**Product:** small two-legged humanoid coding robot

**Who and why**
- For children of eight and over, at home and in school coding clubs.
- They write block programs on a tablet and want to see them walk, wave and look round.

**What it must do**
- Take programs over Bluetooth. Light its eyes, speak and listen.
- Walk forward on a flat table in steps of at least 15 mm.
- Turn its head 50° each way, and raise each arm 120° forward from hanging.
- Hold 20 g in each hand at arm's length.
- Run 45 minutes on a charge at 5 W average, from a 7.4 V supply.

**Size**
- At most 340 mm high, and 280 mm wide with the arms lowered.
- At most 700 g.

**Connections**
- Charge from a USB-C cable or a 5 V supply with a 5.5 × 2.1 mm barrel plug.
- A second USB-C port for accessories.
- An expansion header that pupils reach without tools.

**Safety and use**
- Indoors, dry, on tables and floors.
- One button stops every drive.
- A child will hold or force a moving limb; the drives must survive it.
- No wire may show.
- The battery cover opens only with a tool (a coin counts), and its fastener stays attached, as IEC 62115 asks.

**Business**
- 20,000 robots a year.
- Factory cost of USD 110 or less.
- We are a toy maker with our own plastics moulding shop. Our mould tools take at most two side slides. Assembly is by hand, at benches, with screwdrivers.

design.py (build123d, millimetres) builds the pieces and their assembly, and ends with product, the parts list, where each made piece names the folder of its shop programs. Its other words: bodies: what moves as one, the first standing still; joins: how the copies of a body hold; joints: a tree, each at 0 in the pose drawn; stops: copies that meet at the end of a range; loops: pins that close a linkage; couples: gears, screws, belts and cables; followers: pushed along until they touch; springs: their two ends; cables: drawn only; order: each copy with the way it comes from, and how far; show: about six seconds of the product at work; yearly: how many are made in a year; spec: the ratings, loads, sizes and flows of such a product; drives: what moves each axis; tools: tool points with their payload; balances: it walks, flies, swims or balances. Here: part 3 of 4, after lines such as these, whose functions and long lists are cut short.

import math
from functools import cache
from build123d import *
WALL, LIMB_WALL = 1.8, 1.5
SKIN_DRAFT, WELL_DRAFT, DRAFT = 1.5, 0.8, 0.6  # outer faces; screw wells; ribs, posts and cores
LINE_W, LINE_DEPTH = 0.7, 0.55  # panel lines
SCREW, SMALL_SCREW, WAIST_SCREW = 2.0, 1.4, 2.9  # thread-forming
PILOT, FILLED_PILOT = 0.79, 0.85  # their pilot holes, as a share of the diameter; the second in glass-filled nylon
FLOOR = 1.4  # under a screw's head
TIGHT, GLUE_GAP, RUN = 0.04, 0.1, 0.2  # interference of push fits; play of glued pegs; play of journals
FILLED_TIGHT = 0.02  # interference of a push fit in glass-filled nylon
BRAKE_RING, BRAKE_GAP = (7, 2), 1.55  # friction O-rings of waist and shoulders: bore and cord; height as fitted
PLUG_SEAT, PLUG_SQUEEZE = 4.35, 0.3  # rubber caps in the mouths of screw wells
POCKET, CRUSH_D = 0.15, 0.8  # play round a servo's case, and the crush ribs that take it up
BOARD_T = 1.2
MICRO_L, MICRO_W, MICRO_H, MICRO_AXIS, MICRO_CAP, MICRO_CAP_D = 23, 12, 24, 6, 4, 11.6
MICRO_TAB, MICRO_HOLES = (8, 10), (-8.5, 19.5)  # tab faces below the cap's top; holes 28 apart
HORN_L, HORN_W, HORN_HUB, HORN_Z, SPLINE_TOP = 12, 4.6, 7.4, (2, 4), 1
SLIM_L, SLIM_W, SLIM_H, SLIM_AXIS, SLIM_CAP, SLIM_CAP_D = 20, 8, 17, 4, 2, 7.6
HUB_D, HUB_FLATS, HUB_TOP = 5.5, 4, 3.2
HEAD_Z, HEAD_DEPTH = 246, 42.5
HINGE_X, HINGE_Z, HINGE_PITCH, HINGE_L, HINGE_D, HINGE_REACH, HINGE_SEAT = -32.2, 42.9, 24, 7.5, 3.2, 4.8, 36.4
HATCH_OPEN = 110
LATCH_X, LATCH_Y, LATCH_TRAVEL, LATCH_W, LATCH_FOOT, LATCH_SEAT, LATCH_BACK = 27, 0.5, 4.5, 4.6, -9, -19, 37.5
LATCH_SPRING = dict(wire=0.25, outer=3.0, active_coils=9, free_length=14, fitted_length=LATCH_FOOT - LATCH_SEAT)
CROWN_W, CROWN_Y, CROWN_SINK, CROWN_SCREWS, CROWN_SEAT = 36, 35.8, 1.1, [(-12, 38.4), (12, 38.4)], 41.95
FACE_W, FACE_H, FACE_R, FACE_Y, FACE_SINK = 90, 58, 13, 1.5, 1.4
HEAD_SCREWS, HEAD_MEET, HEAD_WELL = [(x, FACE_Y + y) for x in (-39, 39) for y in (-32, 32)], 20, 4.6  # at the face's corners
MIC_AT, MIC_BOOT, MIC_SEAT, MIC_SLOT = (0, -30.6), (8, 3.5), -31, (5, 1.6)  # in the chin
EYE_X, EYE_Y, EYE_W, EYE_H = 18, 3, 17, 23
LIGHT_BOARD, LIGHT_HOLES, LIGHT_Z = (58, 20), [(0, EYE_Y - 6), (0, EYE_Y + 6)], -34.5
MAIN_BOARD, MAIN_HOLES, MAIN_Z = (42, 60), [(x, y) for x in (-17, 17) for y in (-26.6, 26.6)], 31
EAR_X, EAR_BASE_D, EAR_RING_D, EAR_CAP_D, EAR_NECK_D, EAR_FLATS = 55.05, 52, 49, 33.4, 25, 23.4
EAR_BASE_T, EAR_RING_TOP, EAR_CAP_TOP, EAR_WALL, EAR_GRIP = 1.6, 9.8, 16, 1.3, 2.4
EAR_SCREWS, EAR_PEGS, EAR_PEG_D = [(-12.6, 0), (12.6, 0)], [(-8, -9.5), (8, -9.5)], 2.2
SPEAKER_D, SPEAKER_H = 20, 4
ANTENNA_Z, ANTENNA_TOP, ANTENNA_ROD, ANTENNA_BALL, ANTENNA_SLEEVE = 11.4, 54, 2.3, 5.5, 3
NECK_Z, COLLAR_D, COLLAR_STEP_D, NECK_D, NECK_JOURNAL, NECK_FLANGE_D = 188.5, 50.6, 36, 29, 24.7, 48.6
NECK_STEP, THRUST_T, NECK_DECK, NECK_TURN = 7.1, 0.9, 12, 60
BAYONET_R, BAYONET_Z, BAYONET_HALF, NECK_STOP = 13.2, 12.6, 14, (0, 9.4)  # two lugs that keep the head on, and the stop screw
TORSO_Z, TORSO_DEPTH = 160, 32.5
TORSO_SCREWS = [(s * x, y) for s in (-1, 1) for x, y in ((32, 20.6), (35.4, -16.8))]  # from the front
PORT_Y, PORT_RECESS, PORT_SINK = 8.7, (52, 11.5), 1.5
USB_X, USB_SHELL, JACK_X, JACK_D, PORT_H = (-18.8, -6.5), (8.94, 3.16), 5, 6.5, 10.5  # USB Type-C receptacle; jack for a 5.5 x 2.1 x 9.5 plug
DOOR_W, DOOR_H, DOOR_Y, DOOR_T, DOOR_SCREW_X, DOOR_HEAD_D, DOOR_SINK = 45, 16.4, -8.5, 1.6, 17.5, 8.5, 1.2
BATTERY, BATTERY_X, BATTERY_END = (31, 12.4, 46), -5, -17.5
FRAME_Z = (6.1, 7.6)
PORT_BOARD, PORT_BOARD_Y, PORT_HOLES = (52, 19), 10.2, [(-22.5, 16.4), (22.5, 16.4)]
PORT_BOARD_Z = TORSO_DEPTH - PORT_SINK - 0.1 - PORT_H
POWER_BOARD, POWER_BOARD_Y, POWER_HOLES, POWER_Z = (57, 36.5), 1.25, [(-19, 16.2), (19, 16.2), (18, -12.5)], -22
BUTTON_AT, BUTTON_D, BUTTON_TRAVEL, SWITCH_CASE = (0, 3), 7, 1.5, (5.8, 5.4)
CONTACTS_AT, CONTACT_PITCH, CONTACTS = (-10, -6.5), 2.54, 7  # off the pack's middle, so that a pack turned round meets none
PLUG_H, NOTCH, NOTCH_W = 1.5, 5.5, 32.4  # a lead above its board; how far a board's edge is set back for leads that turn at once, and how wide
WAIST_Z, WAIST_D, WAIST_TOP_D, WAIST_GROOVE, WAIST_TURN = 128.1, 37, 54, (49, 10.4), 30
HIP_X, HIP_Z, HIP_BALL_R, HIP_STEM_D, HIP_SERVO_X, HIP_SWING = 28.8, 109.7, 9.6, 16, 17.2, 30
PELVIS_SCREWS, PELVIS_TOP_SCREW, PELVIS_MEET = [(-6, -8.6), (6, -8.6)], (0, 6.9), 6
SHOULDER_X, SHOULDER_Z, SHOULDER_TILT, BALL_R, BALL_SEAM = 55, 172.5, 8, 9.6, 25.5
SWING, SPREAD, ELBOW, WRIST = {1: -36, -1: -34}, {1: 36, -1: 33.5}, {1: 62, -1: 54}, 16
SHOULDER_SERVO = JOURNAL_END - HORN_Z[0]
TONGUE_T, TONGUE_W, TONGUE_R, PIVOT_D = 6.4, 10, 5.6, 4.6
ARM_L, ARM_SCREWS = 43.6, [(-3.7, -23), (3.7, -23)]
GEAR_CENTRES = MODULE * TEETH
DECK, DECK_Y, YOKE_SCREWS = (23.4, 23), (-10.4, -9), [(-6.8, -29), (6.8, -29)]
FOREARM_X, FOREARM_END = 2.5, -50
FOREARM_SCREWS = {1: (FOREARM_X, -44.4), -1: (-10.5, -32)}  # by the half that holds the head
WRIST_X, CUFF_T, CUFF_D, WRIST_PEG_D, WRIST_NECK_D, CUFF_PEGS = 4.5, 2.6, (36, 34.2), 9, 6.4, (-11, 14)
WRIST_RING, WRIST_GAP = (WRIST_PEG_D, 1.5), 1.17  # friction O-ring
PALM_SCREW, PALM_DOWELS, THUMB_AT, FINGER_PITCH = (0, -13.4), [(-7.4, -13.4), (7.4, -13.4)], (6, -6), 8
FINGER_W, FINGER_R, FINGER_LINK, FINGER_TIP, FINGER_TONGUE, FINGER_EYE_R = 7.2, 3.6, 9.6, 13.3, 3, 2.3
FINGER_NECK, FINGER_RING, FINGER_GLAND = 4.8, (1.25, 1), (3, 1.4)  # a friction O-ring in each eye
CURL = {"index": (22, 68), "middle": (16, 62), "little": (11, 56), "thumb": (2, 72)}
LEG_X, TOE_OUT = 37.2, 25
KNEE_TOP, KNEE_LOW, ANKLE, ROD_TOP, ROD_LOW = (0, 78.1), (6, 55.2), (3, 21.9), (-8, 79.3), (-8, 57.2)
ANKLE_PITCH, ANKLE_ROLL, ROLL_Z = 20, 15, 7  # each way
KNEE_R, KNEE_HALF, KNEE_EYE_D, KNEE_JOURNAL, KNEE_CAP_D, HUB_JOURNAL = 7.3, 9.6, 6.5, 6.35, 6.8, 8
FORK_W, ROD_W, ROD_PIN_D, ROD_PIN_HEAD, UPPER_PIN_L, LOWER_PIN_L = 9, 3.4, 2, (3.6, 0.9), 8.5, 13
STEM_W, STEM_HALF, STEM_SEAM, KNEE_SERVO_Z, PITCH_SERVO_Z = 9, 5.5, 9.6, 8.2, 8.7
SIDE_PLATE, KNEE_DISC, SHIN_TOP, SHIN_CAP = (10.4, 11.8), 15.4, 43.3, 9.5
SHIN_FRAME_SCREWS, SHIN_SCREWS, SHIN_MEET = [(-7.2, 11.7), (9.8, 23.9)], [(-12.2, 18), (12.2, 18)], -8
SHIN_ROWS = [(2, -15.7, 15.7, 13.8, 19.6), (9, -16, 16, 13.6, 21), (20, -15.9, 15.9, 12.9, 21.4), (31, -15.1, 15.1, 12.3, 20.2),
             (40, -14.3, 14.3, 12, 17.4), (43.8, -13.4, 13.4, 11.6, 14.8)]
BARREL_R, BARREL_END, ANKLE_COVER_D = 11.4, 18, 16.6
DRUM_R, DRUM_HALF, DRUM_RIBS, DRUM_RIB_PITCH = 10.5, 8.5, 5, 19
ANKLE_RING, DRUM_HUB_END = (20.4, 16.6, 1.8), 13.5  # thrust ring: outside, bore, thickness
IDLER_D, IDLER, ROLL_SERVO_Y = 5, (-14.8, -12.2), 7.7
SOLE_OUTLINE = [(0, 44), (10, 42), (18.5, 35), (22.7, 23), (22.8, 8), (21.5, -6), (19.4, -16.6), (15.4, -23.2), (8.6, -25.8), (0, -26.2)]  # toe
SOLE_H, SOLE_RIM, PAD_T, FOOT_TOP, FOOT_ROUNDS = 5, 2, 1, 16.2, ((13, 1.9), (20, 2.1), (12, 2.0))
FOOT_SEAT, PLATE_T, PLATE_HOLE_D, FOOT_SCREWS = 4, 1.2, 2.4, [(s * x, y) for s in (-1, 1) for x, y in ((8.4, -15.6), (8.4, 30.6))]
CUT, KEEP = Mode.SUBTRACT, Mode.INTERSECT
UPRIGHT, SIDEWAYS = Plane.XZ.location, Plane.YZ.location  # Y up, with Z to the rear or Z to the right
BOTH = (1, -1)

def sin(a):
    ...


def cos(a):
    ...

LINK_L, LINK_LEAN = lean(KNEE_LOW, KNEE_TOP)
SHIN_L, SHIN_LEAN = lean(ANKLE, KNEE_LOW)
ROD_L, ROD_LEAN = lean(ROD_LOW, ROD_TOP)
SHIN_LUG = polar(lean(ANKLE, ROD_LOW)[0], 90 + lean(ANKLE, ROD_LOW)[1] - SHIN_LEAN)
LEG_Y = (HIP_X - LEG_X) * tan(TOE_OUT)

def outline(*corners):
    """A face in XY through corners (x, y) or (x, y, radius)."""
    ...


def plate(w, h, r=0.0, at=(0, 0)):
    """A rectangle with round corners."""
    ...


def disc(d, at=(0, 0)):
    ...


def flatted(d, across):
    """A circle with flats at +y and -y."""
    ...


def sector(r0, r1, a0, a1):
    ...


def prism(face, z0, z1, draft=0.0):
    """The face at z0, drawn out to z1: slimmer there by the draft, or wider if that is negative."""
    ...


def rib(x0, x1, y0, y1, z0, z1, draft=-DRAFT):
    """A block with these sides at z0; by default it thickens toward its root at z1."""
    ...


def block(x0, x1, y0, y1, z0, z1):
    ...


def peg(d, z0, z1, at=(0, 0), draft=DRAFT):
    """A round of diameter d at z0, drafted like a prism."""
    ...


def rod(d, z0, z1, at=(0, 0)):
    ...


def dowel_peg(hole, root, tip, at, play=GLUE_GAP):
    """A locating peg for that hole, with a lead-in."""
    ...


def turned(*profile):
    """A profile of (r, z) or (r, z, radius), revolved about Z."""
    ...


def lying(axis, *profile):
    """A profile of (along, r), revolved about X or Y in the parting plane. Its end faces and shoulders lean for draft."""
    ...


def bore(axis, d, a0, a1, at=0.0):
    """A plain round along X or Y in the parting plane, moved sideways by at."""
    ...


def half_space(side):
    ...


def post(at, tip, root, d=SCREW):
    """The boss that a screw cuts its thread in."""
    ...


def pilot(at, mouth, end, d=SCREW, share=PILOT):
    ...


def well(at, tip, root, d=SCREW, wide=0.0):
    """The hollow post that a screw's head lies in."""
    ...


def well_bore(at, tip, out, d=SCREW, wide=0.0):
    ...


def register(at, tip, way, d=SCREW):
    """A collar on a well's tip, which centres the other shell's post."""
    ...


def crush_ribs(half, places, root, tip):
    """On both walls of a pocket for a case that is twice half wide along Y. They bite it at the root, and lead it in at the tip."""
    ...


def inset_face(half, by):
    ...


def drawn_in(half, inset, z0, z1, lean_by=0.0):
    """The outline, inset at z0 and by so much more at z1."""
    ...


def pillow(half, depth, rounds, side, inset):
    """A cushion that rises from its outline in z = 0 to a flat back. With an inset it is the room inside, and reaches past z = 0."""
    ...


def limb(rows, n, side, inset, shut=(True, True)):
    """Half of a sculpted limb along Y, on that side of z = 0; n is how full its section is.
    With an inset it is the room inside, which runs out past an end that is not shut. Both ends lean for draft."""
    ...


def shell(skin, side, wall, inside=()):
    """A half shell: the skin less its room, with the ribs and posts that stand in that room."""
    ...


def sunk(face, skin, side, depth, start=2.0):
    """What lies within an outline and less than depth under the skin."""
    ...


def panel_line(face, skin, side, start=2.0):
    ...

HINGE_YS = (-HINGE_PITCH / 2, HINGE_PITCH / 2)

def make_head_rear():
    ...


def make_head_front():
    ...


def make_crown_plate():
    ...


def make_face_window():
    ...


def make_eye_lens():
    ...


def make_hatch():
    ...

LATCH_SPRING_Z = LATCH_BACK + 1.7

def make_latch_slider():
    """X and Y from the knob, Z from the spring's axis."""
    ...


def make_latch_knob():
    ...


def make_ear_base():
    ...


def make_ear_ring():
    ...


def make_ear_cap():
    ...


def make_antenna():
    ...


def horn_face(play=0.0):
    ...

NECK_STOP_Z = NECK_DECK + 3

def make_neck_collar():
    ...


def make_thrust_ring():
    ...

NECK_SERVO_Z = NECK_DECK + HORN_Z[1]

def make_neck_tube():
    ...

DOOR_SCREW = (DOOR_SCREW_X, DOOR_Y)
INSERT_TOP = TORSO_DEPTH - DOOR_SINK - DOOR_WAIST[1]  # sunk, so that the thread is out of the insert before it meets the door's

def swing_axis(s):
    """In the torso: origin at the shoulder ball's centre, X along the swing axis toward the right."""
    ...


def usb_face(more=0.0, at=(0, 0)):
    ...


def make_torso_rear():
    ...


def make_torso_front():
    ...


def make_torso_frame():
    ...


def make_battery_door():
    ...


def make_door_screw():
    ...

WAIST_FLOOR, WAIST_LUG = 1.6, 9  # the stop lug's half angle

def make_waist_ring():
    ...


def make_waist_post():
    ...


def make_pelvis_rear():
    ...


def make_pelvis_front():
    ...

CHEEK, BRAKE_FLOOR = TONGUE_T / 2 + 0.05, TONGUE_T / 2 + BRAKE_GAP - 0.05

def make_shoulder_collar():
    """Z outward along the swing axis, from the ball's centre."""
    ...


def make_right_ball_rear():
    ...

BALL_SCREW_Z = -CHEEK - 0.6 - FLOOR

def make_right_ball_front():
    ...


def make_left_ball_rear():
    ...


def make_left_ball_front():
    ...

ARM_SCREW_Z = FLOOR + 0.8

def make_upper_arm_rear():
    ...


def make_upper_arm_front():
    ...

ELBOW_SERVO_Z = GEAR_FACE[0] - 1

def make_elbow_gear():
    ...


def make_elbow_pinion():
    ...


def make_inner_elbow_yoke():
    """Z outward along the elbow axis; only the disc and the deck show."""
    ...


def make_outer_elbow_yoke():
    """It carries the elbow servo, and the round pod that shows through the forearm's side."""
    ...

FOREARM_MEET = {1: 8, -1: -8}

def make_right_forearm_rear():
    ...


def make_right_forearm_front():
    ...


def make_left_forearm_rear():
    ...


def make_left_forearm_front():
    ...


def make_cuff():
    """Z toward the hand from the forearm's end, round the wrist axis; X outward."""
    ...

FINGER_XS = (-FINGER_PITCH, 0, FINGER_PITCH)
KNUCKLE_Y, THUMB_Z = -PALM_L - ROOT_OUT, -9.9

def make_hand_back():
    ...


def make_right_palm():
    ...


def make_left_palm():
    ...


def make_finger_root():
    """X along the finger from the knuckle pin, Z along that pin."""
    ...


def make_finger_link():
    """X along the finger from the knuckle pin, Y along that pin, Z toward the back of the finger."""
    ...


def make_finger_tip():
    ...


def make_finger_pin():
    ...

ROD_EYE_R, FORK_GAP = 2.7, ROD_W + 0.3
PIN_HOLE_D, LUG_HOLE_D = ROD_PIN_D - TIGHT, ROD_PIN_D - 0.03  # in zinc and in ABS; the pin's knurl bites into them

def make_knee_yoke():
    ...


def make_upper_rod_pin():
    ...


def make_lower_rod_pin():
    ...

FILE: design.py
def make_knee_rod():
    """Y from the lower eye to the upper."""
    with BuildPart() as piece:
        add(lying("Y", (1.8, 0), (ROD_L - 1.8, 0), (ROD_L - 1.8, 1.65), (14.6, 1.65), (14, 2.3), (5.4, 2.3), (4.4, 1.65), (1.8, 1.65)))
        add([peg(2 * ROD_EYE_R, 0, s * ROD_W / 2, (0, y), 2) for s in BOTH for y in (0, ROD_L)])
        with Locations((0, 0), (0, ROD_L)):
            Hole(ROD_PIN_D / 2 + 0.05)
    return piece.part


# ---------------------------------------------------------------- knee link: Y from the lower pivot to the upper, X forward, Z across
LINK_PEG, KNEE_SCREW_Z, KNEE_CAP_T, KNEE_CHEEK = (-2.2, 11.4), 3.2, 1.2, FORK_W / 2 + 0.1


def link_hollows(side):
    top = (0, LINK_L)
    drum = peg(2 * KNEE_R - 2.3, -side, side * 7, top) - peg(8.6, side * KNEE_CHEEK, side * 7, top, -DRAFT)
    stem = rib(-STEM_W / 2 + 1.4, STEM_W / 2 - 1.4, 6.4, LINK_L - 5, -side, side * (STEM_HALF - 1.5), DRAFT) - peg(3.2, -side, side * 6, LINK_PEG, -DRAFT)
    return [drum, stem, block(2, 6, 6.4, 9.4, -side, side * 2.2),  # the leads leave here
            *(Pos(*top) * prism(sector(5, 9, a0, a1), side * (KNEE_CHEEK + more), -side, -DRAFT)  # the yoke and its pin's head swing here
              for a0, a1, more in ((12, 236, 0.2), (122, 224, ROD_PIN_HEAD[1])))]


def link_half(side, cheek):
    top, r = (0, LINK_L), HUB_JOURNAL / 2
    seam = prism(disc(2 * STEM_SEAM + LINE_W, top) - disc(2 * STEM_SEAM - LINE_W, top), 0, side * 7) - block(0.4 - STEM_W / 2, STEM_W / 2 - 0.4, 0, 30, 0.4 - STEM_HALF,
                                                                                                           STEM_HALF - 0.4)
    with BuildPart() as half:
        add(prism(plate(STEM_W, LINK_L - 9.6, 1, (0, LINK_L / 2)), 0, side * STEM_HALF, DRAFT))
        add(seam, mode=CUT)
        add(Pos(*top) * turned((0, 0), (KNEE_R, 0), (KNEE_R - 0.2, side * KNEE_HALF, 2.2), (0, side * KNEE_HALF)))
        add(rib(-3.4, 3.4, 4.6, 6.5, 0, side * (SIDE_PLATE[0] - 0.2), DRAFT))
        add(prism((disc(2 * r + 2) + plate(6.4, 5, at=(0, 3.8))).faces()[0], side * cheek, side * (SIDE_PLATE[0] - 0.2)))
        add(turned((0, side * 10), (r, side * 10), (r - 0.04, side * 13), (2.7, side * 13), (2.6, side * (KNEE_DISC - 0.2), 0.5),
                   (0, side * (KNEE_DISC - 0.2))))
        add(link_hollows(side), mode=CUT)
        add(Pos(*top) * turned((0, 0), (KNEE_JOURNAL / 2 - 0.4, 0), (KNEE_JOURNAL / 2 - 0.02, side * 1.6), (KNEE_JOURNAL / 2, side * KNEE_CHEEK), (0, side * KNEE_CHEEK)))
        add([rod(KNEE_CAP_D, side * (KNEE_HALF - KNEE_CAP_T), side * 11, top), rod(PLUG_SEAT, side * 6.4, side * 11, top)], mode=CUT)
    return half.part


def make_knee_drive_link():
    with BuildPart() as piece:
        add(link_half(1, KNEE_SERVO_Z + 0.2))
        add(prism(flatted(HUB_D - FILLED_TIGHT, HUB_FLATS - FILLED_TIGHT).rotate(Axis.Z, 90), KNEE_SERVO_Z + 0.2, KNEE_SERVO_Z + HUB_TOP), mode=CUT)
        add([peg(3, 11, KNEE_DISC - 1.5), well_bore((0, LINK_L), KNEE_SCREW_Z - FLOOR, 11), rod(SCREW + 0.3, 0, 3, (0, LINK_L)), rod(1.5, 0, 2.4, LINK_PEG)],
            mode=CUT)
    return piece.part


def make_knee_idler_link():
    with BuildPart() as piece:
        add(link_half(-1, SLIM_H - KNEE_SERVO_Z + 0.15))
        add(dowel_peg(1.5, 0, 2, LINK_PEG, 0.2))
        add([peg(5.4, -8, -11.7), peg(3, -11, 1.5 - KNEE_DISC), pilot((0, LINK_L), 0, -6.4, SCREW, FILLED_PILOT)], mode=CUT)
    return piece.part


def plug_stem(length):
    """The hollow stem of a rubber cap."""
    r = (PLUG_SEAT + PLUG_SQUEEZE) / 2
    return [(0, 0), (1.05, 0), (1.1, -length), (r - 0.35, -length), (r, 0.4 - length), (r, 0)]


def make_knee_cap():
    r = (KNEE_CAP_D - RUN) / 2
    with BuildPart() as piece:
        add(turned(*plug_stem(1.8), (r, 0), (r, 0.9), (r - 0.8, 0.9), (r - 0.9, KNEE_CAP_T + 0.3, 0.3), (0, KNEE_CAP_T + 0.3)))
    return piece.part


# ---------------------------------------------------------------- shin frame: Y up from the ankle axis, X forward, Z across
SHIN_CAP_LOW, COVER_T, LUG_END, PIN_SINK, POCKET_Y, POCKET_FLOOR = 27, 1.3, 7.8, 1.1, (11.2, 25), 9


def shin_cap(side, inset):
    with BuildPart() as cap:
        low = SHIN_CAP_LOW - 3 * inset
        add(prism(plate(2 * (SHIN_CAP - inset), SHIN_TOP - inset - low + 6, 3.4 - inset, (0, (SHIN_TOP - inset + low - 6) / 2)), -side * inset,
                  side * (SIDE_PLATE[1] - inset), DRAFT))
        fillet(cap.faces().sort_by(Axis.Z)[-(side > 0)].edges(), 2.4 - inset)
        add(rib(-20, 20, low, 60, -side * 2, side * 14, DRAFT), mode=KEEP)
    return cap.part


def shin_frame_hollows(side):
    """The barrel round its bearing boss, the bores for the drum's hub and the knee link's, and the link's opening."""
    barrel = peg(2 * BARREL_R - 4.2, side * SIDE_PLATE[0], side * 15.4) - peg(HUB_JOURNAL + 2.6, side * SIDE_PLATE[0], side * 15.4, draft=-DRAFT)
    bores = [Pos(0, y) * turned((0, side * SIDE_PLATE[0]), (HUB_JOURNAL / 2 + 0.4, side * SIDE_PLATE[0]), (HUB_JOURNAL / 2 + 0.1, side * (SIDE_PLATE[0] + 0.3)),
                                (HUB_JOURNAL / 2 + 0.08, side * end), (0, side * end)) for y, end in ((0, DRUM_HUB_END + 0.3), (SHIN_L, 13.2))]
    return [barrel, *bores, rod(KNEE_CAP_D, side * 12, side * 16, (0, SHIN_L)), rib(-10.5, 6.9, SHIN_TOP - 5.6, 46, -side, side * (STEM_HALF + 0.3), DRAFT)]


def servo_channel(side):
    """It holds the knee servo and the ankle pitch servo tail to tail, with a web between them."""
    (y0, y1), half, floor, middle = POCKET_Y, SLIM_W / 2 + POCKET + 0.1, side * POCKET_FLOOR, SHIN_L / 2
    return [*(rib(s * half, s * (half + 1.2), y0, y1, 0, floor) for s in BOTH), rib(-half - 0.6, half + 0.6, middle - 0.45, middle + 0.45, 0, floor),
            block(-6.6, 6.6, y0 - 0.15, y1 + 0.15, floor, side * SIDE_PLATE[0]), *(Rot(0, 0, 90) * r for r in crush_ribs(SLIM_W / 2, (13, 20.5), floor, side))]


def post_groove(side):
    """Room for a post of the rear shin shell."""
    y = SHIN_SCREWS[0][1]
    return rib(-9, 14, y - 1.9, y + 1.9, side * SIDE_PLATE[0], side * 13)


def shin_frame(side):
    z0, z1 = (side * z for z in SIDE_PLATE)
    (lug_x, lug_y), ((rear_x, rear_y), (front_x, front_y)) = SHIN_LUG, SHIN_FRAME_SCREWS
    edge = [(6.6, 5), (6.6, front_y - 2.9), (front_x + 2.9, front_y - 2.9, 2.8), (front_x + 2.9, front_y + 2.9, 2.8), (6.6, front_y + 2.9), (6.6, 30), (-6.6, 30),
            (-6.6, rear_y + 2.9), (rear_x - 2.7, rear_y + 2.9, 2.6), (rear_x - 2.7, 5)]
    with BuildPart() as half:
        add(shin_cap(side, 0) - shin_cap(side, SIDE_PLATE[1] - SIDE_PLATE[0]))
        add(prism(outline(*edge), z0, z1))
        add(Pos(0, SHIN_L) * turned((0, z0), (KNEE_R + 0.2, z0), (KNEE_R, side * KNEE_DISC, 2.2), (0, side * KNEE_DISC)))
        add(turned((0, z0), (BARREL_R + 0.1, z0), (BARREL_R - 0.05, side * BARREL_END, 1.7), (0, side * BARREL_END)))
        lug = disc(7.2, SHIN_LUG) + plate(-SHIN_CAP - lug_x + 1, 7.2, at=((lug_x - SHIN_CAP + 1) / 2, lug_y))
        add(prism(lug.faces()[0], side * FORK_GAP / 2, side * LUG_END, DRAFT))
        add([*shin_frame_hollows(side), post_groove(side)], mode=CUT)
        add(servo_channel(side))
        add([rod(d, side * (BARREL_END - COVER_T - deep), side * 19) for d, deep in ((ANKLE_COVER_D, 0), (PLUG_SEAT, 3))], mode=CUT)
        add([rod(LUG_HOLE_D, 0, side * 9, SHIN_LUG), rod(ROD_PIN_HEAD[0] + 0.4, side * (LUG_END - PIN_SINK), side * 9, SHIN_LUG)], mode=CUT)
    return half.part


def shin_frame_wells():
    return [well_bore(at, 1, 13, SMALL_SCREW) for at in SHIN_FRAME_SCREWS]


def make_shin_drive_frame():
    with BuildPart() as piece:
        add(shin_frame(1))
        add([well(at, 1, SIDE_PLATE[0], SMALL_SCREW) + register(at, 1, -1, SMALL_SCREW) for at in SHIN_FRAME_SCREWS])
        add(rib(SHIN_CAP - 1.3, SHIN_CAP - 0.25, SHIN_FRAME_SCREWS[1][1] + 1.8, SHIN_CAP_LOW + 0.3, 1, SIDE_PLATE[0]))  # ties the front well to the cap
        add(shin_frame_wells(), mode=CUT)
    return piece.part


def make_shin_idler_frame():
    x, y = SHIN_FRAME_SCREWS[0]
    with BuildPart() as piece:
        add(shin_frame(-1))
        add([post(at, 1, -SIDE_PLATE[0], SMALL_SCREW) for at in SHIN_FRAME_SCREWS])
        add(rib(x, -5, POCKET_Y[0], y + 1.3, -0.1, -SIDE_PLATE[0]))  # ties the rear post to the channel
        add([pilot(at, 1, -4.5, SMALL_SCREW) for at in SHIN_FRAME_SCREWS], mode=CUT)
    return piece.part


def make_ankle_cover():
    r = (ANKLE_COVER_D - RUN) / 2
    with BuildPart() as piece:
        add(turned(*plug_stem(2.4), (r, 0), (r, COVER_T - 0.3), (r - 0.7, COVER_T - 0.3), (r - 1.2, COVER_T), (0, COVER_T + 0.2)))
    return piece.part


def make_ankle_ring():
    """It takes the side thrust between the drum and a barrel."""
    outside, inside, thick = ANKLE_RING
    with BuildPart() as piece:
        with BuildSketch():
            Circle(outside / 2)
            Circle(inside / 2, mode=CUT)
        extrude(amount=thick)
    return piece.part


# ---------------------------------------------------------------- shin shells: X across, Y up from the ankle axis, Z to the rear
@cache
def shin_skin(side, inset):
    return limb(SHIN_ROWS, 3.8 if side > 0 else 4.6, side, inset, (False, side < 0))


def shin_notches(side):
    discs = [bore("X", 2 * BARREL_R + 0.6, -20, 20), Pos(0, SHIN_L) * bore("X", 2 * KNEE_R + 0.8, -20, 20)]
    return discs if side > 0 else [*discs, rib(-SIDE_PLATE[1] - 0.15, SIDE_PLATE[1] + 0.15, 36, 50, -SHIN_CAP - 0.15, 1), rib(-20, 20, 36, 50, -3, 1)]

def shin_edges(side):
    """The arch over the ankle drum; at the rear also the top edge, dipped under the rod's lugs."""
    high = 6.4 if side > 0 else 9
    arch = (disc(80, (0, high - 40)) & plate(40, 12, at=(0, 4))).faces()[0]
    top = outline((-20, 32.4), (-9.6, 32.4, 0.8), (-7.8, 30.2, 0.8), (7.8, 30.2, 0.8), (9.6, 32.4, 0.8), (20, 32.4), (20, 50), (-20, 50))
    return [prism(face, 0, side * 22, -1) for face in ((arch, top) if side > 0 else (arch,))]


def make_shin_rear():
    webs = [rib(x, math.copysign(17, x), y - 0.9, y + 0.9, 0, 16) for x, y in SHIN_SCREWS]
    with BuildPart() as piece:
        add(shell(shin_skin, 1, LIMB_WALL, [*(post(at, SHIN_MEET, 16, SMALL_SCREW) for at in SHIN_SCREWS), *webs]))
        add([*shin_notches(1), *shin_edges(1)], mode=CUT)
        add([post(at, SHIN_MEET, 0, SMALL_SCREW) for at in SHIN_SCREWS])
        add([pilot(at, SHIN_MEET, SHIN_MEET + 5.5, SMALL_SCREW) for at in SHIN_SCREWS], mode=CUT)
        add(panel_line(outline((-8, 34), (-6, 23.2, 2), (6, 23.2, 2), (8, 34)), shin_skin, 1), mode=CUT)
        add(sunk(plate(6, 1.5, 0.3, (0, 26.2)), shin_skin, 1, LINE_DEPTH), mode=CUT)
    return piece.part


def shin_wells():
    return [well_bore(at, SHIN_MEET, -22, SMALL_SCREW) for at in SHIN_SCREWS]


def make_shin_front():
    with BuildPart() as piece:
        add(shell(shin_skin, -1, LIMB_WALL, [well(at, SHIN_MEET, -22, SMALL_SCREW) + register(at, SHIN_MEET, 1, SMALL_SCREW) for at in SHIN_SCREWS]))
        add([*shin_notches(-1), *shin_edges(-1), *shin_wells()], mode=CUT)
    return piece.part


# ---------------------------------------------------------------- ankle drum: X forward, Y up from the ankle axis, Z across
ROLL_Y, DRUM_PEGS, DRUM_SCREW = ROLL_Z - ANKLE[1], [(-7.6, -1), (-3.2, -11.8)], (1.2, -11.9)


def drum_mouth(side):
    """The fan that the pitch servo's case sweeps; it is wider in front, where the roll servo's lead comes up."""
    half, rear, front = SLIM_W / 2 + 0.3, 90 + SHIN_LEAN + ANKLE_PITCH, 90 + SHIN_LEAN - ANKLE_PITCH - 16
    edge = lambda a, s, far: (far * cos(a) - s * half * sin(a), far * sin(a) + s * half * cos(a))
    return prism(outline((0, 0), edge(front, -1, 0), edge(front, -1, 13), (0, 16), edge(rear, 1, 13), edge(rear, 1, 0)), side * DRUM_HALF, -side, -DRAFT)


def drum_hollows(side):
    bosses = [*(peg(3.8, -side, side * 9, at, -DRAFT) for at in DRUM_PEGS), peg(5, -side, side * 7, DRUM_SCREW, -DRAFT)]
    hollow = turned((0, -side), (DRUM_R - 1.6, -side), (DRUM_R - 1.75, side * (DRUM_HALF - 2)), (6.8, side * (DRUM_HALF - 2)), (6.75, side * DRUM_HALF),
                    (0, side * DRUM_HALF))
    socket = Pos(ROLL_SERVO_Y, ROLL_Y) * Rot(0, -90, 0) * Rot(0, 0, 90) * prism(flatted(HUB_D, HUB_FLATS - 0.02), -1, HUB_TOP + 0.1)
    return [hollow - bosses[0], drum_mouth(side), socket, prism(sector(7, 12, -60, -42), -side, side * 1.3),  # the roll servo's lead is laid in here
            Pos(0, ROLL_Y) * bore("X", 5, -10, -2) - bosses[1:]]


def drum_half(side):
    ribs = [180 + (k - (DRUM_RIBS - 1) / 2) * DRUM_RIB_PITCH for k in range(DRUM_RIBS)]
    cheek, hub, z = ANKLE_RING[1] / 2 - 0.1, HUB_JOURNAL / 2, side * (SIDE_PLATE[0] - 0.2)
    with BuildPart() as half:
        add(turned((0, 0), (DRUM_R, 0), (DRUM_R - 0.1, side * 4, 20), (DRUM_R - 0.5, side * DRUM_HALF, 0.3), (cheek, side * DRUM_HALF), (cheek - 0.05, z, 0.3), (hub, z),
                   (hub - 0.03, side * (DRUM_HUB_END - 0.3)), (hub - 0.3, side * DRUM_HUB_END), (0, side * DRUM_HUB_END)))
        add([Rot(0, 0, a) * rib(DRUM_R - 0.7, 12, -0.5, 0.5, side * 2.4, side * 9) for a in ribs], mode=CUT)
        lug = lying("X", (IDLER[0] - 0.6, 0), (ROLL_SERVO_Y - 0.2, 0), (ROLL_SERVO_Y - 0.2, 4.1), (IDLER[1] + 0.1, 4.1), (IDLER[1] + 0.1, IDLER_D / 2),
                    (IDLER[0] - 0.6, IDLER_D / 2, 0.4))
        add([Pos(0, ROLL_Y) * lug & half_space(side), rib(-5.5, 5, ROLL_Y, -8, 0, side * 3.6, DRAFT)])
        add(drum_hollows(side), mode=CUT)
    return half.part


def drum_well():
    return well_bore(DRUM_SCREW, 0, 11, SMALL_SCREW)


def make_drum_socket_half():
    with BuildPart() as piece:
        add(drum_half(1))
        add([rod(SLIM_CAP_D + 0.4, 0, PITCH_SERVO_Z + 0.2),
             prism(flatted(HUB_D - FILLED_TIGHT, HUB_FLATS - FILLED_TIGHT).rotate(Axis.Z, 90), PITCH_SERVO_Z + 0.2, PITCH_SERVO_Z + HUB_TOP)], mode=CUT)
        add([*(rod(1.8, 0, 2.8, at) for at in DRUM_PEGS), drum_well()], mode=CUT)
    return piece.part


def make_drum_peg_half():
    with BuildPart() as piece:
        add(drum_half(-1))
        add([dowel_peg(1.8, 0, 2.4, at, 0.15) for at in DRUM_PEGS])
        add([peg(4.4, -DRUM_HALF, 1.6 - DRUM_HUB_END), pilot(DRUM_SCREW, 0, -4.2, SMALL_SCREW, FILLED_PILOT)], mode=CUT)
    return piece.part


# ---------------------------------------------------------------- foot: X across, Y forward, Z up from the floor under the ankle
SOLE_FLOOR = (PAD_T, 2.4)
FOOT_SERVO = (-SLIM_AXIS, SLIM_L - SLIM_AXIS, ROLL_SERVO_Y + SLIM_CAP, ROLL_SERVO_Y + SLIM_H)  # x0, x1, y0, y1
CRADLE_YS = (FOOT_SERVO[2] + 4, FOOT_SERVO[3] - 3)


@cache
def foot_skin(side, inset):
    half = [(x * (1 - SOLE_RIM / 23), 8.5 + (y - 8.5) * (1 - SOLE_RIM / 35.5)) for x, y in SOLE_OUTLINE]
    return Pos(0, 0, FOOT_SEAT) * pillow(half, FOOT_TOP - FOOT_SEAT, FOOT_ROUNDS, side, inset)


def sole_prism(*sizes):
    return drawn_in(SOLE_OUTLINE, *sizes)


def idler_bore():
    return Pos(0, 0, ROLL_Z) * bore("Y", IDLER_D + RUN, IDLER[0] - 2, IDLER[1] + 1)


def sole_wells():
    return [well_bore(at, FOOT_SEAT, -1) for at in FOOT_SCREWS]


def make_sole():
    x0, x1, y0, y1 = FOOT_SERVO
    floor, seat = SOLE_FLOOR[1], ROLL_Z - SLIM_W / 2
    with BuildPart() as piece:
        add(sole_prism(0, 0.4, SOLE_H, 0.15))
        fillet(piece.faces().sort_by(Axis.Z)[-1].edges(), 0.6)
        add([sole_prism(SOLE_RIM - 0.1, FOOT_SEAT, 6), sole_prism(SOLE_RIM + 0.9, floor, 6), sole_prism(1.6, PAD_T, 0)], mode=CUT)
        add([peg(6.4, FOOT_SEAT, floor, at, -DRAFT) for at in FOOT_SCREWS])
        add([rib(x0 - 1.4, x1 + 1.4, y - 0.6, y + 0.6, ROLL_Z - 0.5, floor) - rib(x0 - POCKET, x1 + POCKET, y - 2, y + 2, seat, 9) for y in CRADLE_YS])
        add([Pos((x0 + x1) / 2, 0) * Rot(0, 0, 90) * r for r in crush_ribs(SLIM_L / 2, CRADLE_YS, floor, ROLL_Z - 0.5)])
        add([rib(2, 10, y1 + POCKET, y1 + 1.35, ROLL_Z, floor), rib(6, 12, y0 - 1.35, y0 - POCKET, SOLE_H, floor)])
        add(rib(-4.2, 4.2, *IDLER, ROLL_Z, floor))
        add([idler_bore(), *sole_wells()], mode=CUT)
    return piece.part


def foot_opening():
    """It passes over the drum and its hubs."""
    return prism((plate(21, 2 * DRUM_R + 0.2, 1) + plate(2 * DRUM_HUB_END + 0.6, HUB_JOURNAL + 0.4, 1)).faces()[0], 5.2, 18, -1)


def barrel_scoop(s, more=0.0):  # room for a shin's barrel when the ankle rolls, which dips the foot's flank
    r, end = BARREL_R + 0.35 + more, BARREL_END + 0.3 + more
    barrel = turned((0, 6), (r, 6), (r, end, 1.7 + more), (0, end)) + rod(2 * BARREL_R - 1.6, end - 2, end + 3)
    return Pos(0, 0, ROLL_Z) * Rot(0, s * ANKLE_ROLL, 0) * Pos(0, 0, ANKLE[1] - ROLL_Z) * Rot(0, s * 90, 0) * barrel


def make_foot_top():
    x0, x1, y0, y1 = FOOT_SERVO
    inside = [*(barrel_scoop(s, 1.1) for s in BOTH), *(post(at, FOOT_SEAT + PLATE_T, 18) for at in FOOT_SCREWS), rib(-4.2, 4.2, *IDLER, ROLL_Z, 18),
              *(rib(x0, x1 - 2, y - 0.6, y + 0.6, ROLL_Z + SLIM_W / 2, 18) for y in CRADLE_YS)]
    with BuildPart() as piece:
        add(shell(foot_skin, 1, LIMB_WALL, inside))
        add([foot_opening(), *(barrel_scoop(s) for s in BOTH), block(x0 - POCKET, x1 + POCKET, y0 - POCKET, y1 + POCKET, 4.5, ROLL_Z + SLIM_W / 2 + 0.02)], mode=CUT)
        add([idler_bore(), *(pilot(at, FOOT_SEAT + PLATE_T, 11.2) for at in FOOT_SCREWS)], mode=CUT)
    return piece.part


PLATE_OUTLINE = [(-13.4, -20.6, 5), (13.4, -20.6, 5), (13.4, 7, 1), (5, 7, 1), (5, -16.2, 1), (-5, -16.2, 1), (-6.4, 26.6, 1), (15, 26.6, 1), (11.6, 35.6, 3),
                 (-11.6, 35.6, 3), (-17.4, 22, 8), (-13.4, 6, 6)]


def make_sole_plate():  # stiffens the sole and keeps the weight low
    with BuildPart() as piece:
        with BuildSketch():
            add(outline(*PLATE_OUTLINE))
            with Locations(*FOOT_SCREWS):
                Circle(PLATE_HOLE_D / 2, mode=CUT)
        extrude(amount=PLATE_T)
    return piece.part


PAD_HOLE_D = 4.5  # the foot screws come out through these


def pad_face():
    return inset_face(SOLE_OUTLINE, 1.9)


def make_sole_pad():
    with BuildPart() as piece:
        extrude(pad_face(), PAD_T, dir=(0, 0, 1))
        with Locations(*FOOT_SCREWS):
            Hole(PAD_HOLE_D / 2)
    return piece.part


# ================================================================ boards
def bare_board(size, holes, r, at=(0, 0), notches=()):
    with BuildPart() as piece:
        with BuildSketch():
            with Locations(at):
                RectangleRounded(*size, r)
            with Locations(*holes):
                Circle(1.1, mode=CUT)
            for width, middle in notches:
                add(plate(width, 2 * NOTCH, 1, middle), mode=CUT)
        extrude(amount=BOARD_T)
    return piece.part


def make_main_board():
    return bare_board(MAIN_BOARD, MAIN_HOLES, 3)


def make_light_board():
    return bare_board(LIGHT_BOARD, LIGHT_HOLES, 3, (0, EYE_Y))


def make_port_board():
    return bare_board(PORT_BOARD, PORT_HOLES, 3, (0, PORT_BOARD_Y))


POWER_TOP = POWER_BOARD_Y + POWER_BOARD[1] / 2


def make_power_board():
    """It faces the front, so its X runs to the robot's left."""
    return bare_board(POWER_BOARD, [(-x, y) for x, y in POWER_HOLES], 2, (0, POWER_BOARD_Y), [(NOTCH_W, (0, POWER_TOP))])


# ================================================================ bought parts: servos, battery
def make_micro_servo():
    x0, x1 = -MICRO_AXIS, MICRO_L - MICRO_AXIS
    with BuildPart() as piece:
        add(prism(plate(MICRO_L, MICRO_W, 0.8, ((x0 + x1) / 2, 0)), -MICRO_H, -MICRO_CAP))
        add([rod(MICRO_CAP_D, -MICRO_CAP, 0), rod(5.4, -MICRO_CAP, -2.2, (6, 0)), block(x0 - 4.5, x1 + 4.5, -5.9, 5.9, -MICRO_TAB[0], -MICRO_TAB[1])])
        add([rod(4.86, -4.05, 0), *(rod(2.2, -11, -7, (x, 0)) for x in MICRO_HOLES)], mode=CUT)
    return piece.part


def make_micro_output():  # 4.8 spline with its horn
    with BuildPart() as piece:
        add([rod(4.8, -4, SPLINE_TOP), rod(HORN_HUB, 0.6, HORN_Z[0]), prism(horn_face(), *HORN_Z)])
        add([rod(2, SPLINE_TOP - 4.4, SPLINE_TOP), rod(2.2, SPLINE_TOP, HORN_Z[1])], mode=CUT)
    return piece.part


def make_slim_servo():
    x0, x1, half = -SLIM_AXIS, SLIM_L - SLIM_AXIS, SLIM_W / 2
    with BuildPart() as piece:
        add([prism(outline((x0, -half, 3.9), (x1, -half, 1), (x1, half, 1), (x0, half, 3.9)), -SLIM_H, -SLIM_CAP), rod(SLIM_CAP_D, -SLIM_CAP, 0)])
        add(rod(3.66, -3, 0), mode=CUT)
    return piece.part


def make_slim_output():  # spline with its two-flat hub
    with BuildPart() as piece:
        add([rod(3.6, -2.95, 0.2), prism(flatted(HUB_D, HUB_FLATS), 0.2, HUB_TOP)])
        add(rod(2, -1.8, HUB_TOP), mode=CUT)
    return piece.part


def make_screw(d, length, head=None):
    """Pan head with a cross recess: thread-forming, or a machine screw of that head."""
    r, h = (head[0] / 2, head[1]) if head else (0.95 * d, 0.83 * d)
    tip = [(0.38 * d, -length), (d / 2, 0.12 * d - length)] if head else [(0.1 * d, -length), (d / 2, 0.8 * d - length)]
    with BuildPart() as piece:
        add(turned((0, -length), *tip, (d / 2, 0), (r, 0), (r, 0.55 * h), (0.68 * r, h), (0, h)))
        add([block(-a, a, -b, b, 0.45 * h, h) for a, b in ((0.5 * d, 0.1 * d), (0.1 * d, 0.5 * d))], mode=CUT)
    return piece.part


def make_tube(outer, inner, z0, z1):
    with BuildPart() as piece:
        add(rod(outer, z0, z1))
        add(rod(inner, z0, z1), mode=CUT)
    return piece.part


def make_spring(sizes):
    return make_tube(sizes["outer"], sizes["outer"] - 2 * sizes["wire"], 0, sizes["fitted_length"])


def make_latch_spring():
    return make_spring(LATCH_SPRING)


def make_o_ring(inside, cord):
    with BuildPart() as piece:
        Torus((inside + cord) / 2, cord / 2)
    return piece.part


def hinge_leaf(way, y0, y1):
    """A knuckle with its cranked leaf. Origin on the pin, Y along it."""
    seat = HINGE_SEAT - HINGE_Z
    return [bore("Y", HINGE_D, y0, y1), block(way * 0.65, way * 1.5, y0 + 0.06, y1 - 0.06, seat - 0.8, 0)]


def hinge_foot(way, half):
    seat = HINGE_SEAT - HINGE_Z
    return block(way * 0.65, way * (HINGE_REACH + 2), -half, half, seat - 0.8, seat) - rod(1.6, seat - 1, seat, (way * HINGE_REACH, 0))


def make_fixed_hinge():
    with BuildPart() as piece:
        add([*hinge_leaf(-1, -HINGE_L / 2, -1.75), *hinge_leaf(-1, 1.75, HINGE_L / 2), hinge_foot(-1, HINGE_L / 2 - 0.06), Rot(90, 0, 0) * rod(1.2, -2, 2)])
        add(Rot(90, 0, 0) * prism(sector(0.5, 1.2, 150, 190), -2, 2))  # its stop
    return piece.part


def make_moving_hinge():
    with BuildPart() as piece:
        add([*hinge_leaf(1, -1.65, 1.65), hinge_foot(1, 1.59)])
        add([Rot(90, 0, 0) * rod(1.26, -2, 2), Rot(90, 0, 0) * prism(sector(0.5, 1.25, 150 - HATCH_OPEN, 191), -2, 2)], mode=CUT)
    return piece.part


def make_battery():
    with BuildPart() as piece:
        Box(*BATTERY, align=(Align.CENTER, Align.CENTER, Align.MIN))
        fillet(piece.edges().filter_by(Axis.Z), 2)
    return piece.part


def make_battery_contacts():
    high = BATTERY_END - POWER_Z
    with BuildPart() as piece:
        add(prism(plate(CONTACTS * CONTACT_PITCH, CONTACT_PITCH), 0, 2.8))
        add([Pos((k - (CONTACTS - 1) / 2) * CONTACT_PITCH, 0) * turned((0, 2), (0.55, 2), (0.55, high, 0.3), (0, high)) for k in range(CONTACTS)])
    return piece.part


def make_speaker():
    with BuildPart() as piece:
        add(turned((0, 0), (SPEAKER_D / 2, 0), (SPEAKER_D / 2, SPEAKER_H), (7.8, SPEAKER_H), (3, SPEAKER_H - 1.2), (0, SPEAKER_H - 0.6)))
    return piece.part


def make_microphone():
    with BuildPart() as piece:
        add(rod(MIC_BOOT[0], 0, MIC_BOOT[1]))
        add(rod(3, 0, 0.5), mode=CUT)
    return piece.part


def make_usb_socket():  # USB Type-C receptacle, upright: mouth 8.34 x 2.56
    with BuildPart() as piece:
        add(prism(usb_face(), 0, PORT_H))
        add(prism(usb_face(-0.3), PORT_H - 6.2, PORT_H), mode=CUT)
        add(block(-3.35, 3.35, -0.35, 0.35, PORT_H - 6.2, PORT_H - 1.2))
    return piece.part


def make_jack():  # for a 5.5 x 2.1 barrel plug, upright
    with BuildPart() as piece:
        add([block(-4.2, 4.2, -4.2, 4.2, 0, PORT_H - 2), rod(JACK_D, 0, PORT_H)])
        add(rod(5.7, 0.8, PORT_H), mode=CUT)
        add(turned((0, 0.5), (1, 0.5), (1, PORT_H - 1, 0.8), (0, PORT_H - 1)))
    return piece.part


BUTTON_H = TORSO_DEPTH + BUTTON_TRAVEL + 0.5 + POWER_Z - BOARD_T


def make_button_case():
    side, high = SWITCH_CASE
    with BuildPart() as piece:
        add(prism(plate(side, side), 0, high))
        add([rod(3.56, 1, high), rod(4.6, 1, high - 1)], mode=CUT)
    return piece.part


def make_button_cap():
    low, collar, skirt = 1 + BUTTON_TRAVEL, SWITCH_CASE[1] - 1, SWITCH_CASE[1] + BUTTON_TRAVEL + 0.2
    with BuildPart() as piece:
        add(turned((0, low), (2.2, low), (2.2, collar), (1.75, collar), (1.75, skirt), (BUTTON_D / 2, skirt), (BUTTON_D / 2, BUTTON_H, 0.6), (0, BUTTON_H)))
    return piece.part


# ================================================================ where the links stand; s is 1 on the right and -1 on the left
HEAD, TORSO, PELVIS = (Pos(0, 0, z) * UPRIGHT for z in (HEAD_Z, TORSO_Z, HIP_Z))
NECK, WAIST = Pos(0, 0, NECK_Z), Pos(0, 0, WAIST_Z)
FLIP = Rot(0, 180, 0)  # faces the other way along Z
NECK_SERVO = NECK * Pos(0, 0, NECK_SERVO_Z) * Rot(180, 0, 0)
POWER_FACE = TORSO * Pos(0, 0, POWER_Z) * FLIP
LATCH = HEAD * Pos(LATCH_X, LATCH_Y, LATCH_SPRING_Z)
DIGITS = ("index", "middle", "little", "thumb")


def frame(origin, x, z):
    return Plane(origin, x_dir=x, z_dir=z).location


def ear(s):
    return HEAD * Pos(s * EAR_X, 0) * Rot(0, s * 90, 0)


def shoulder_servo(s):
    return TORSO * swing_axis(s) * frame((s * SHOULDER_SERVO, 0, 0), (0, 0, -1), (s, 0, 0))


def ball(s):
    return TORSO * swing_axis(s) * Rot(SWING[s], 0, 0)


def upper_arm(s):
    return ball(s) * Rot(0, 0, s * (SPREAD[s] - SHOULDER_TILT))


def lower_arm(s):
    return upper_arm(s) * Pos(0, -ARM_L) * Rot(ELBOW[s], 0, 0)


def yoke(s):
    return lower_arm(s) * Rot(0, s * 90, 0)


def elbow_shaft(s, below=0.0, turn=0.0):
    """On the elbow axis or the servo's, with Z inward and X down the forearm."""
    return lower_arm(s) * Pos(0, -below) * Rot(turn, 0, 0) * frame((0, 0, 0), (0, -1, 0), (-s, 0, 0))


def cuff(s):
    return lower_arm(s) * frame((s * WRIST_X, FOREARM_END, 0), (s, 0, 0), (0, -1, 0))


def palm(s):
    return lower_arm(s) * Pos(s * WRIST_X, FOREARM_END - CUFF_T) * Rot(0, s * (90 + WRIST), 0)


def finger(s, digit, joints=0):
    """X along the finger and Z toward its back: at the root, after the knuckle, or after the second hinge."""
    if digit == "thumb":
        place = palm(s) * frame((s * THUMB_AT[0], THUMB_AT[1], THUMB_Z), (0, 0, -1), (0, 1, 0))
    else:
        place = palm(s) * frame((-s * FINGER_XS[DIGITS.index(digit)], KNUCKLE_Y, 0), (0, -1, 0), (0, 0, 1))
    for k in range(joints):
        place = place * Pos(k * FINGER_LINK, 0) * Rot(0, CURL[digit][k], 0)
    return place


def pin_way(s, digit):
    """The side of a finger, along its Y, that faces the rear and shows the pins' heads."""
    return 1 if (finger(s, digit) * Pos(0, 1, 0)).position.Y < finger(s, digit).position.Y else -1


def hip(s):
    return Pos(s * HIP_X, 0, HIP_Z) * SIDEWAYS


def hip_servo(s):
    return frame((s * HIP_SERVO_X, 0, HIP_Z), (0, 1, 0), (s, 0, 0))


def leg(s, pivot=(0, 0)):
    return Pos(s * LEG_X, LEG_Y, 0) * Rot(0, 0, -s * TOE_OUT) * Pos(0, *pivot)


def thigh(s):
    return leg(s, KNEE_TOP) * UPRIGHT


def knee_link(s):
    return leg(s, KNEE_LOW) * SIDEWAYS * Rot(0, 0, LINK_LEAN)


def shin(s):
    return leg(s, ANKLE) * SIDEWAYS * Rot(0, 0, SHIN_LEAN)


def shin_shell(s):
    return shin(s) * Rot(0, -90, 0)


def drum(s):
    return leg(s, ANKLE) * SIDEWAYS


def outer(s):
    """Turns Z to the leg's outer side."""
    return Rot(90 - 90 * s, 0, 0)


def foot(s):
    return leg(s, (ANKLE[0], 0))


def foot_servo(s):
    return foot(s) * frame((0, ROLL_SERVO_Y, ROLL_Z), (1, 0, 0), (0, -1, 0))


def driven(place, at, seat, way=1):
    """A screw whose head bears at z = seat and looks along way * Z."""
    return place * Pos(*at, seat) * Rot(0, 90 - 90 * way, 0)


if __name__ == "__main__":
    ear_base, ear_ring, ear_cap, antenna, speaker, eye_lens = make_ear_base(), make_ear_ring(), make_ear_cap(), make_antenna(), make_speaker(), make_eye_lens()
    fixed_hinge, moving_hinge, usb_socket = make_fixed_hinge(), make_moving_hinge(), make_usb_socket()
    micro_servo, micro_output, slim_servo, slim_output = make_micro_servo(), make_micro_output(), make_slim_servo(), make_slim_output()
    shoulder_collar, upper_arm_rear, upper_arm_front = make_shoulder_collar(), make_upper_arm_rear(), make_upper_arm_front()
    elbow_gear, elbow_pinion, inner_yoke, outer_yoke = make_elbow_gear(), make_elbow_pinion(), make_inner_elbow_yoke(), make_outer_elbow_yoke()
    cuff_ring, hand_back = make_cuff(), make_hand_back()
    finger_root, finger_link, finger_tip, finger_pin = make_finger_root(), make_finger_link(), make_finger_tip(), make_finger_pin()
    knee_yoke, knee_rod, drive_link, idler_link, knee_cap = make_knee_yoke(), make_knee_rod(), make_knee_drive_link(), make_knee_idler_link(), make_knee_cap()
    drive_frame, idler_frame, shin_rear, shin_front = make_shin_drive_frame(), make_shin_idler_frame(), make_shin_rear(), make_shin_front()
    ankle_cover, ankle_ring, upper_pin, lower_pin = make_ankle_cover(), make_ankle_ring(), make_upper_rod_pin(), make_lower_rod_pin()
    socket_half, peg_half = make_drum_socket_half(), make_drum_peg_half()
    foot_top, sole, sole_plate, sole_pad = make_foot_top(), make_sole(), make_sole_plate(), make_sole_pad()
    short_screw, screw, small_screw, long_small_screw = make_screw(SCREW, 6), make_screw(SCREW, 8), make_screw(SMALL_SCREW, 5), make_screw(SMALL_SCREW, 8)
    horn_screw = make_screw(2, 5, (4, 1.6))
    brake_ring, wrist_ring, finger_ring = make_o_ring(*BRAKE_RING), make_o_ring(*WRIST_RING), make_o_ring(*FINGER_RING)
    fingers = [(s, digit) for s in BOTH for digit in DIGITS]
    assembly = Compound(children=[
        PELVIS * make_pelvis_rear(),  # Pelvis rear-1
        PELVIS * make_pelvis_front(),  # Pelvis front-1
        *[driven(PELVIS, at, PELVIS_MEET - FLOOR, -1) * screw for at in PELVIS_SCREWS],  # Pelvis screw
        driven(PELVIS, PELVIS_TOP_SCREW, PELVIS_MEET - FLOOR, -1) * small_screw,  # Pelvis top screw-1
        WAIST * make_waist_post(),  # Waist post-1
        WAIST * make_waist_ring(),  # Waist ring-1
        WAIST * Pos(0, 0, -BRAKE_GAP / 2) * brake_ring,  # Waist O-ring-1
        WAIST * Pos(0, 0, WAIST_FLOOR + 0.03) * make_tube(9, 4.3, 0, 0.8),  # Waist washer-1
        WAIST * Pos(0, 0, WAIST_FLOOR + 0.83) * make_screw(WAIST_SCREW, 6.5),  # Waist screw-1
        TORSO * make_torso_rear(),  # Torso rear-1
        TORSO * make_torso_front(),  # Torso front-1
        TORSO * make_torso_frame(),  # Torso frame-1
        *[driven(TORSO, at, FRAME_Z[0] - FLOOR, -1) * screw for at in TORSO_SCREWS],  # Torso screw
        TORSO * Pos(0, DOOR_Y) * make_battery_door(),  # Battery door-1
        driven(TORSO, DOOR_SCREW, TORSO_DEPTH - DOOR_SINK) * Rot(0, 0, -48) * make_door_screw(),  # Door screw-1
        driven(TORSO, DOOR_SCREW, INSERT_TOP) * make_tube(4, 3, -4, 0),  # Door insert-1
        TORSO * Pos(BATTERY_X, DOOR_Y, BATTERY_END) * make_battery(),  # Battery-1
        TORSO * Pos(0, 0, PORT_BOARD_Z - BOARD_T) * make_port_board(),  # Port board-1
        *[TORSO * Pos(x, PORT_Y, PORT_BOARD_Z) * usb_socket for x in USB_X],  # USB-C socket
        TORSO * Pos(JACK_X, PORT_Y, PORT_BOARD_Z) * make_jack(),  # Charge jack-1
        *[driven(TORSO, at, PORT_BOARD_Z - BOARD_T, -1) * short_screw for at in PORT_HOLES],  # Port board screw
        POWER_FACE * make_power_board(),  # Power board-1
        TORSO * Pos(*CONTACTS_AT, POWER_Z) * make_battery_contacts(),  # Battery contacts-1
        POWER_FACE * Pos(*BUTTON_AT, BOARD_T) * make_button_case(),  # Power switch-1
        POWER_FACE * Pos(*BUTTON_AT, BOARD_T) * make_button_cap(),  # Power button-1
        *[driven(TORSO, at, POWER_Z - BOARD_T, -1) * short_screw for at in POWER_HOLES],  # Power board screw
        NECK * make_neck_collar(),  # Neck collar-1
        NECK * Pos(0, 0, NECK_STEP) * make_thrust_ring(),  # Thrust ring-1
        NECK * make_neck_tube(),  # Neck tube-1
        NECK_SERVO * micro_servo,  # Neck servo-1
        NECK_SERVO * micro_output,  # Neck servo output-1
        driven(NECK, (0, 0), NECK_DECK - FLOOR, -1) * make_screw(2, 8, (4, 1.6)),  # Neck horn screw-1
        driven(NECK, NECK_STOP, NECK_STOP_Z) * short_screw,  # Neck stop screw-1
        *[driven(NECK, (x, 0), NECK_SERVO_Z + MICRO_TAB[1]) * short_screw for x in MICRO_HOLES],  # Neck servo screw
        HEAD * make_head_rear(),  # Head rear-1
        HEAD * make_head_front(),  # Head front-1
        *[driven(HEAD, at, HEAD_MEET - FLOOR, -1) * screw for at in HEAD_SCREWS],  # Head screw
        HEAD * make_crown_plate(),  # Crown plate-1
        *[driven(HEAD, at, s * CROWN_SEAT, s) * small_screw for s in BOTH for at in CROWN_SCREWS],  # Crown screw
        HEAD * make_face_window(),  # Face window-1
        *[HEAD * Pos(s * EYE_X, EYE_Y, FACE_SINK + 1 - HEAD_DEPTH) * FLIP * eye_lens for s in BOTH],  # Eye lens
        HEAD * Pos(0, 0, LIGHT_Z + BOARD_T) * FLIP * make_light_board(),  # Light board-1
        *[driven(HEAD, at, LIGHT_Z + BOARD_T) * short_screw for at in LIGHT_HOLES],  # Light board screw
        HEAD * Pos(0, 0, MAIN_Z - BOARD_T) * make_main_board(),  # Main board-1
        *[driven(HEAD, at, MAIN_Z - BOARD_T, -1) * short_screw for at in MAIN_HOLES],  # Main board screw
        HEAD * Pos(*MIC_AT, MIC_SEAT) * make_microphone(),  # Microphone-1
        HEAD * make_hatch(),  # Hatch-1
        *[HEAD * Pos(HINGE_X, y, HINGE_Z) * fixed_hinge for y in HINGE_YS],  # Hinge fixed leaf
        *[HEAD * Pos(HINGE_X, y, HINGE_Z) * moving_hinge for y in HINGE_YS],  # Hinge moving leaf
        *[driven(HEAD, (HINGE_X + s * HINGE_REACH, y), HINGE_SEAT - 0.8, -1) * small_screw for s in BOTH for y in HINGE_YS],  # Hinge screw
        LATCH * make_latch_slider(),  # Latch slider-1
        HEAD * Pos(LATCH_X, LATCH_Y, HEAD_DEPTH - 0.45) * make_latch_knob(),  # Latch knob-1
        LATCH * Pos(0, LATCH_SEAT - LATCH_Y) * Rot(-90, 0, 0) * make_latch_spring(),  # Latch spring-1
        *[ear(s) * ear_base for s in BOTH],  # Ear base

        *[ear(s) * Pos(0, 0, -EAR_GRIP) * speaker for s in BOTH],  # Speaker
        *[ear(s) * ear_ring for s in BOTH],  # Ear ring
        *[driven(ear(s), at, EAR_RING_TOP) * small_screw for s in BOTH for at in EAR_SCREWS],  # Ear screw
        *[ear(s) * ear_cap for s in BOTH],  # Ear cap
        *[ear(s) * Pos(0, 0, ANTENNA_Z) * antenna for s in BOTH],  # Antenna
        *[shoulder_servo(s) * micro_servo for s in BOTH],  # Shoulder servo
        *[ball(s) * frame((s * SHOULDER_SERVO, 0, 0), (0, 1, 0), (s, 0, 0)) * micro_output for s in BOTH],  # Shoulder servo output
        *[TORSO * swing_axis(s) * Rot(0, s * 90, 0) * shoulder_collar for s in BOTH],  # Shoulder collar
        ball(1) * make_right_ball_rear(),  # Right ball rear-1
        ball(1) * make_right_ball_front(),  # Right ball front-1
        ball(-1) * make_left_ball_rear(),  # Left ball rear-1
        ball(-1) * make_left_ball_front(),  # Left ball front-1
        *[driven(ball(s), (0, 0), BALL_SCREW_Z, -1) * screw for s in BOTH],  # Shoulder screw
        *[ball(s) * Pos(0, 0, (TONGUE_T / 2 + BRAKE_FLOOR) / 2) * brake_ring for s in BOTH],  # Shoulder O-ring
        *[upper_arm(s) * upper_arm_rear for s in BOTH],  # Upper arm rear
        *[upper_arm(s) * upper_arm_front for s in BOTH],  # Upper arm front
        *[driven(upper_arm(s), at, ARM_SCREW_Z) * small_screw for s in BOTH for at in ARM_SCREWS],  # Upper arm screw
        *[elbow_shaft(s, 0, -ELBOW[s]) * elbow_gear for s in BOTH],  # Elbow gear
        *[elbow_shaft(s, GEAR_CENTRES, ELBOW[s]) * elbow_pinion for s in BOTH],  # Elbow pinion
        *[elbow_shaft(s, GEAR_CENTRES) * Pos(0, 0, ELBOW_SERVO_Z) * slim_servo for s in BOTH],  # Elbow servo
        *[elbow_shaft(s, GEAR_CENTRES, ELBOW[s]) * Pos(0, 0, ELBOW_SERVO_Z) * slim_output for s in BOTH],  # Elbow servo output
        *[yoke(s) * inner_yoke for s in BOTH],  # Inner elbow yoke
        *[yoke(s) * outer_yoke for s in BOTH],  # Outer elbow yoke
        *[driven(yoke(s), at, -FLOOR, -1) * small_screw for s in BOTH for at in YOKE_SCREWS],  # Yoke screw
        lower_arm(1) * make_right_forearm_rear(),  # Right forearm rear-1
        lower_arm(1) * make_right_forearm_front(),  # Right forearm front-1
        lower_arm(-1) * make_left_forearm_rear(),  # Left forearm rear-1
        lower_arm(-1) * make_left_forearm_front(),  # Left forearm front-1
        *[driven(lower_arm(s), (s * x, y), FOREARM_MEET[w] + w * FLOOR, w) * small_screw for s in BOTH for w, (x, y) in FOREARM_SCREWS.items()],  # Forearm screw
        *[cuff(s) * cuff_ring for s in BOTH],  # Cuff
        *[cuff(s) * Pos(0, 0, CUFF_T + 0.15 - WRIST_GAP / 2) * wrist_ring for s in BOTH],  # Wrist O-ring
        *[palm(s) * hand_back for s in BOTH],  # Hand back
        palm(1) * make_right_palm(),  # Right palm-1
        palm(-1) * make_left_palm(),  # Left palm-1
        *[driven(palm(s), PALM_SCREW, FLOOR) * small_screw for s in BOTH],  # Palm screw
        *[finger(*f) * Rot(-90, 0, 0) * finger_root for f in fingers],  # Finger root
        *[finger(*f, 1) * finger_link for f in fingers],  # Finger link
        *[finger(*f, 2) * finger_tip for f in fingers],  # Finger tip
        *[finger(*f, k) * Rot(-90 * pin_way(*f), 0, 0) * Pos(0, 0, FINGER_W / 2) * finger_pin for f in fingers for k in (1, 2)],  # Finger pin
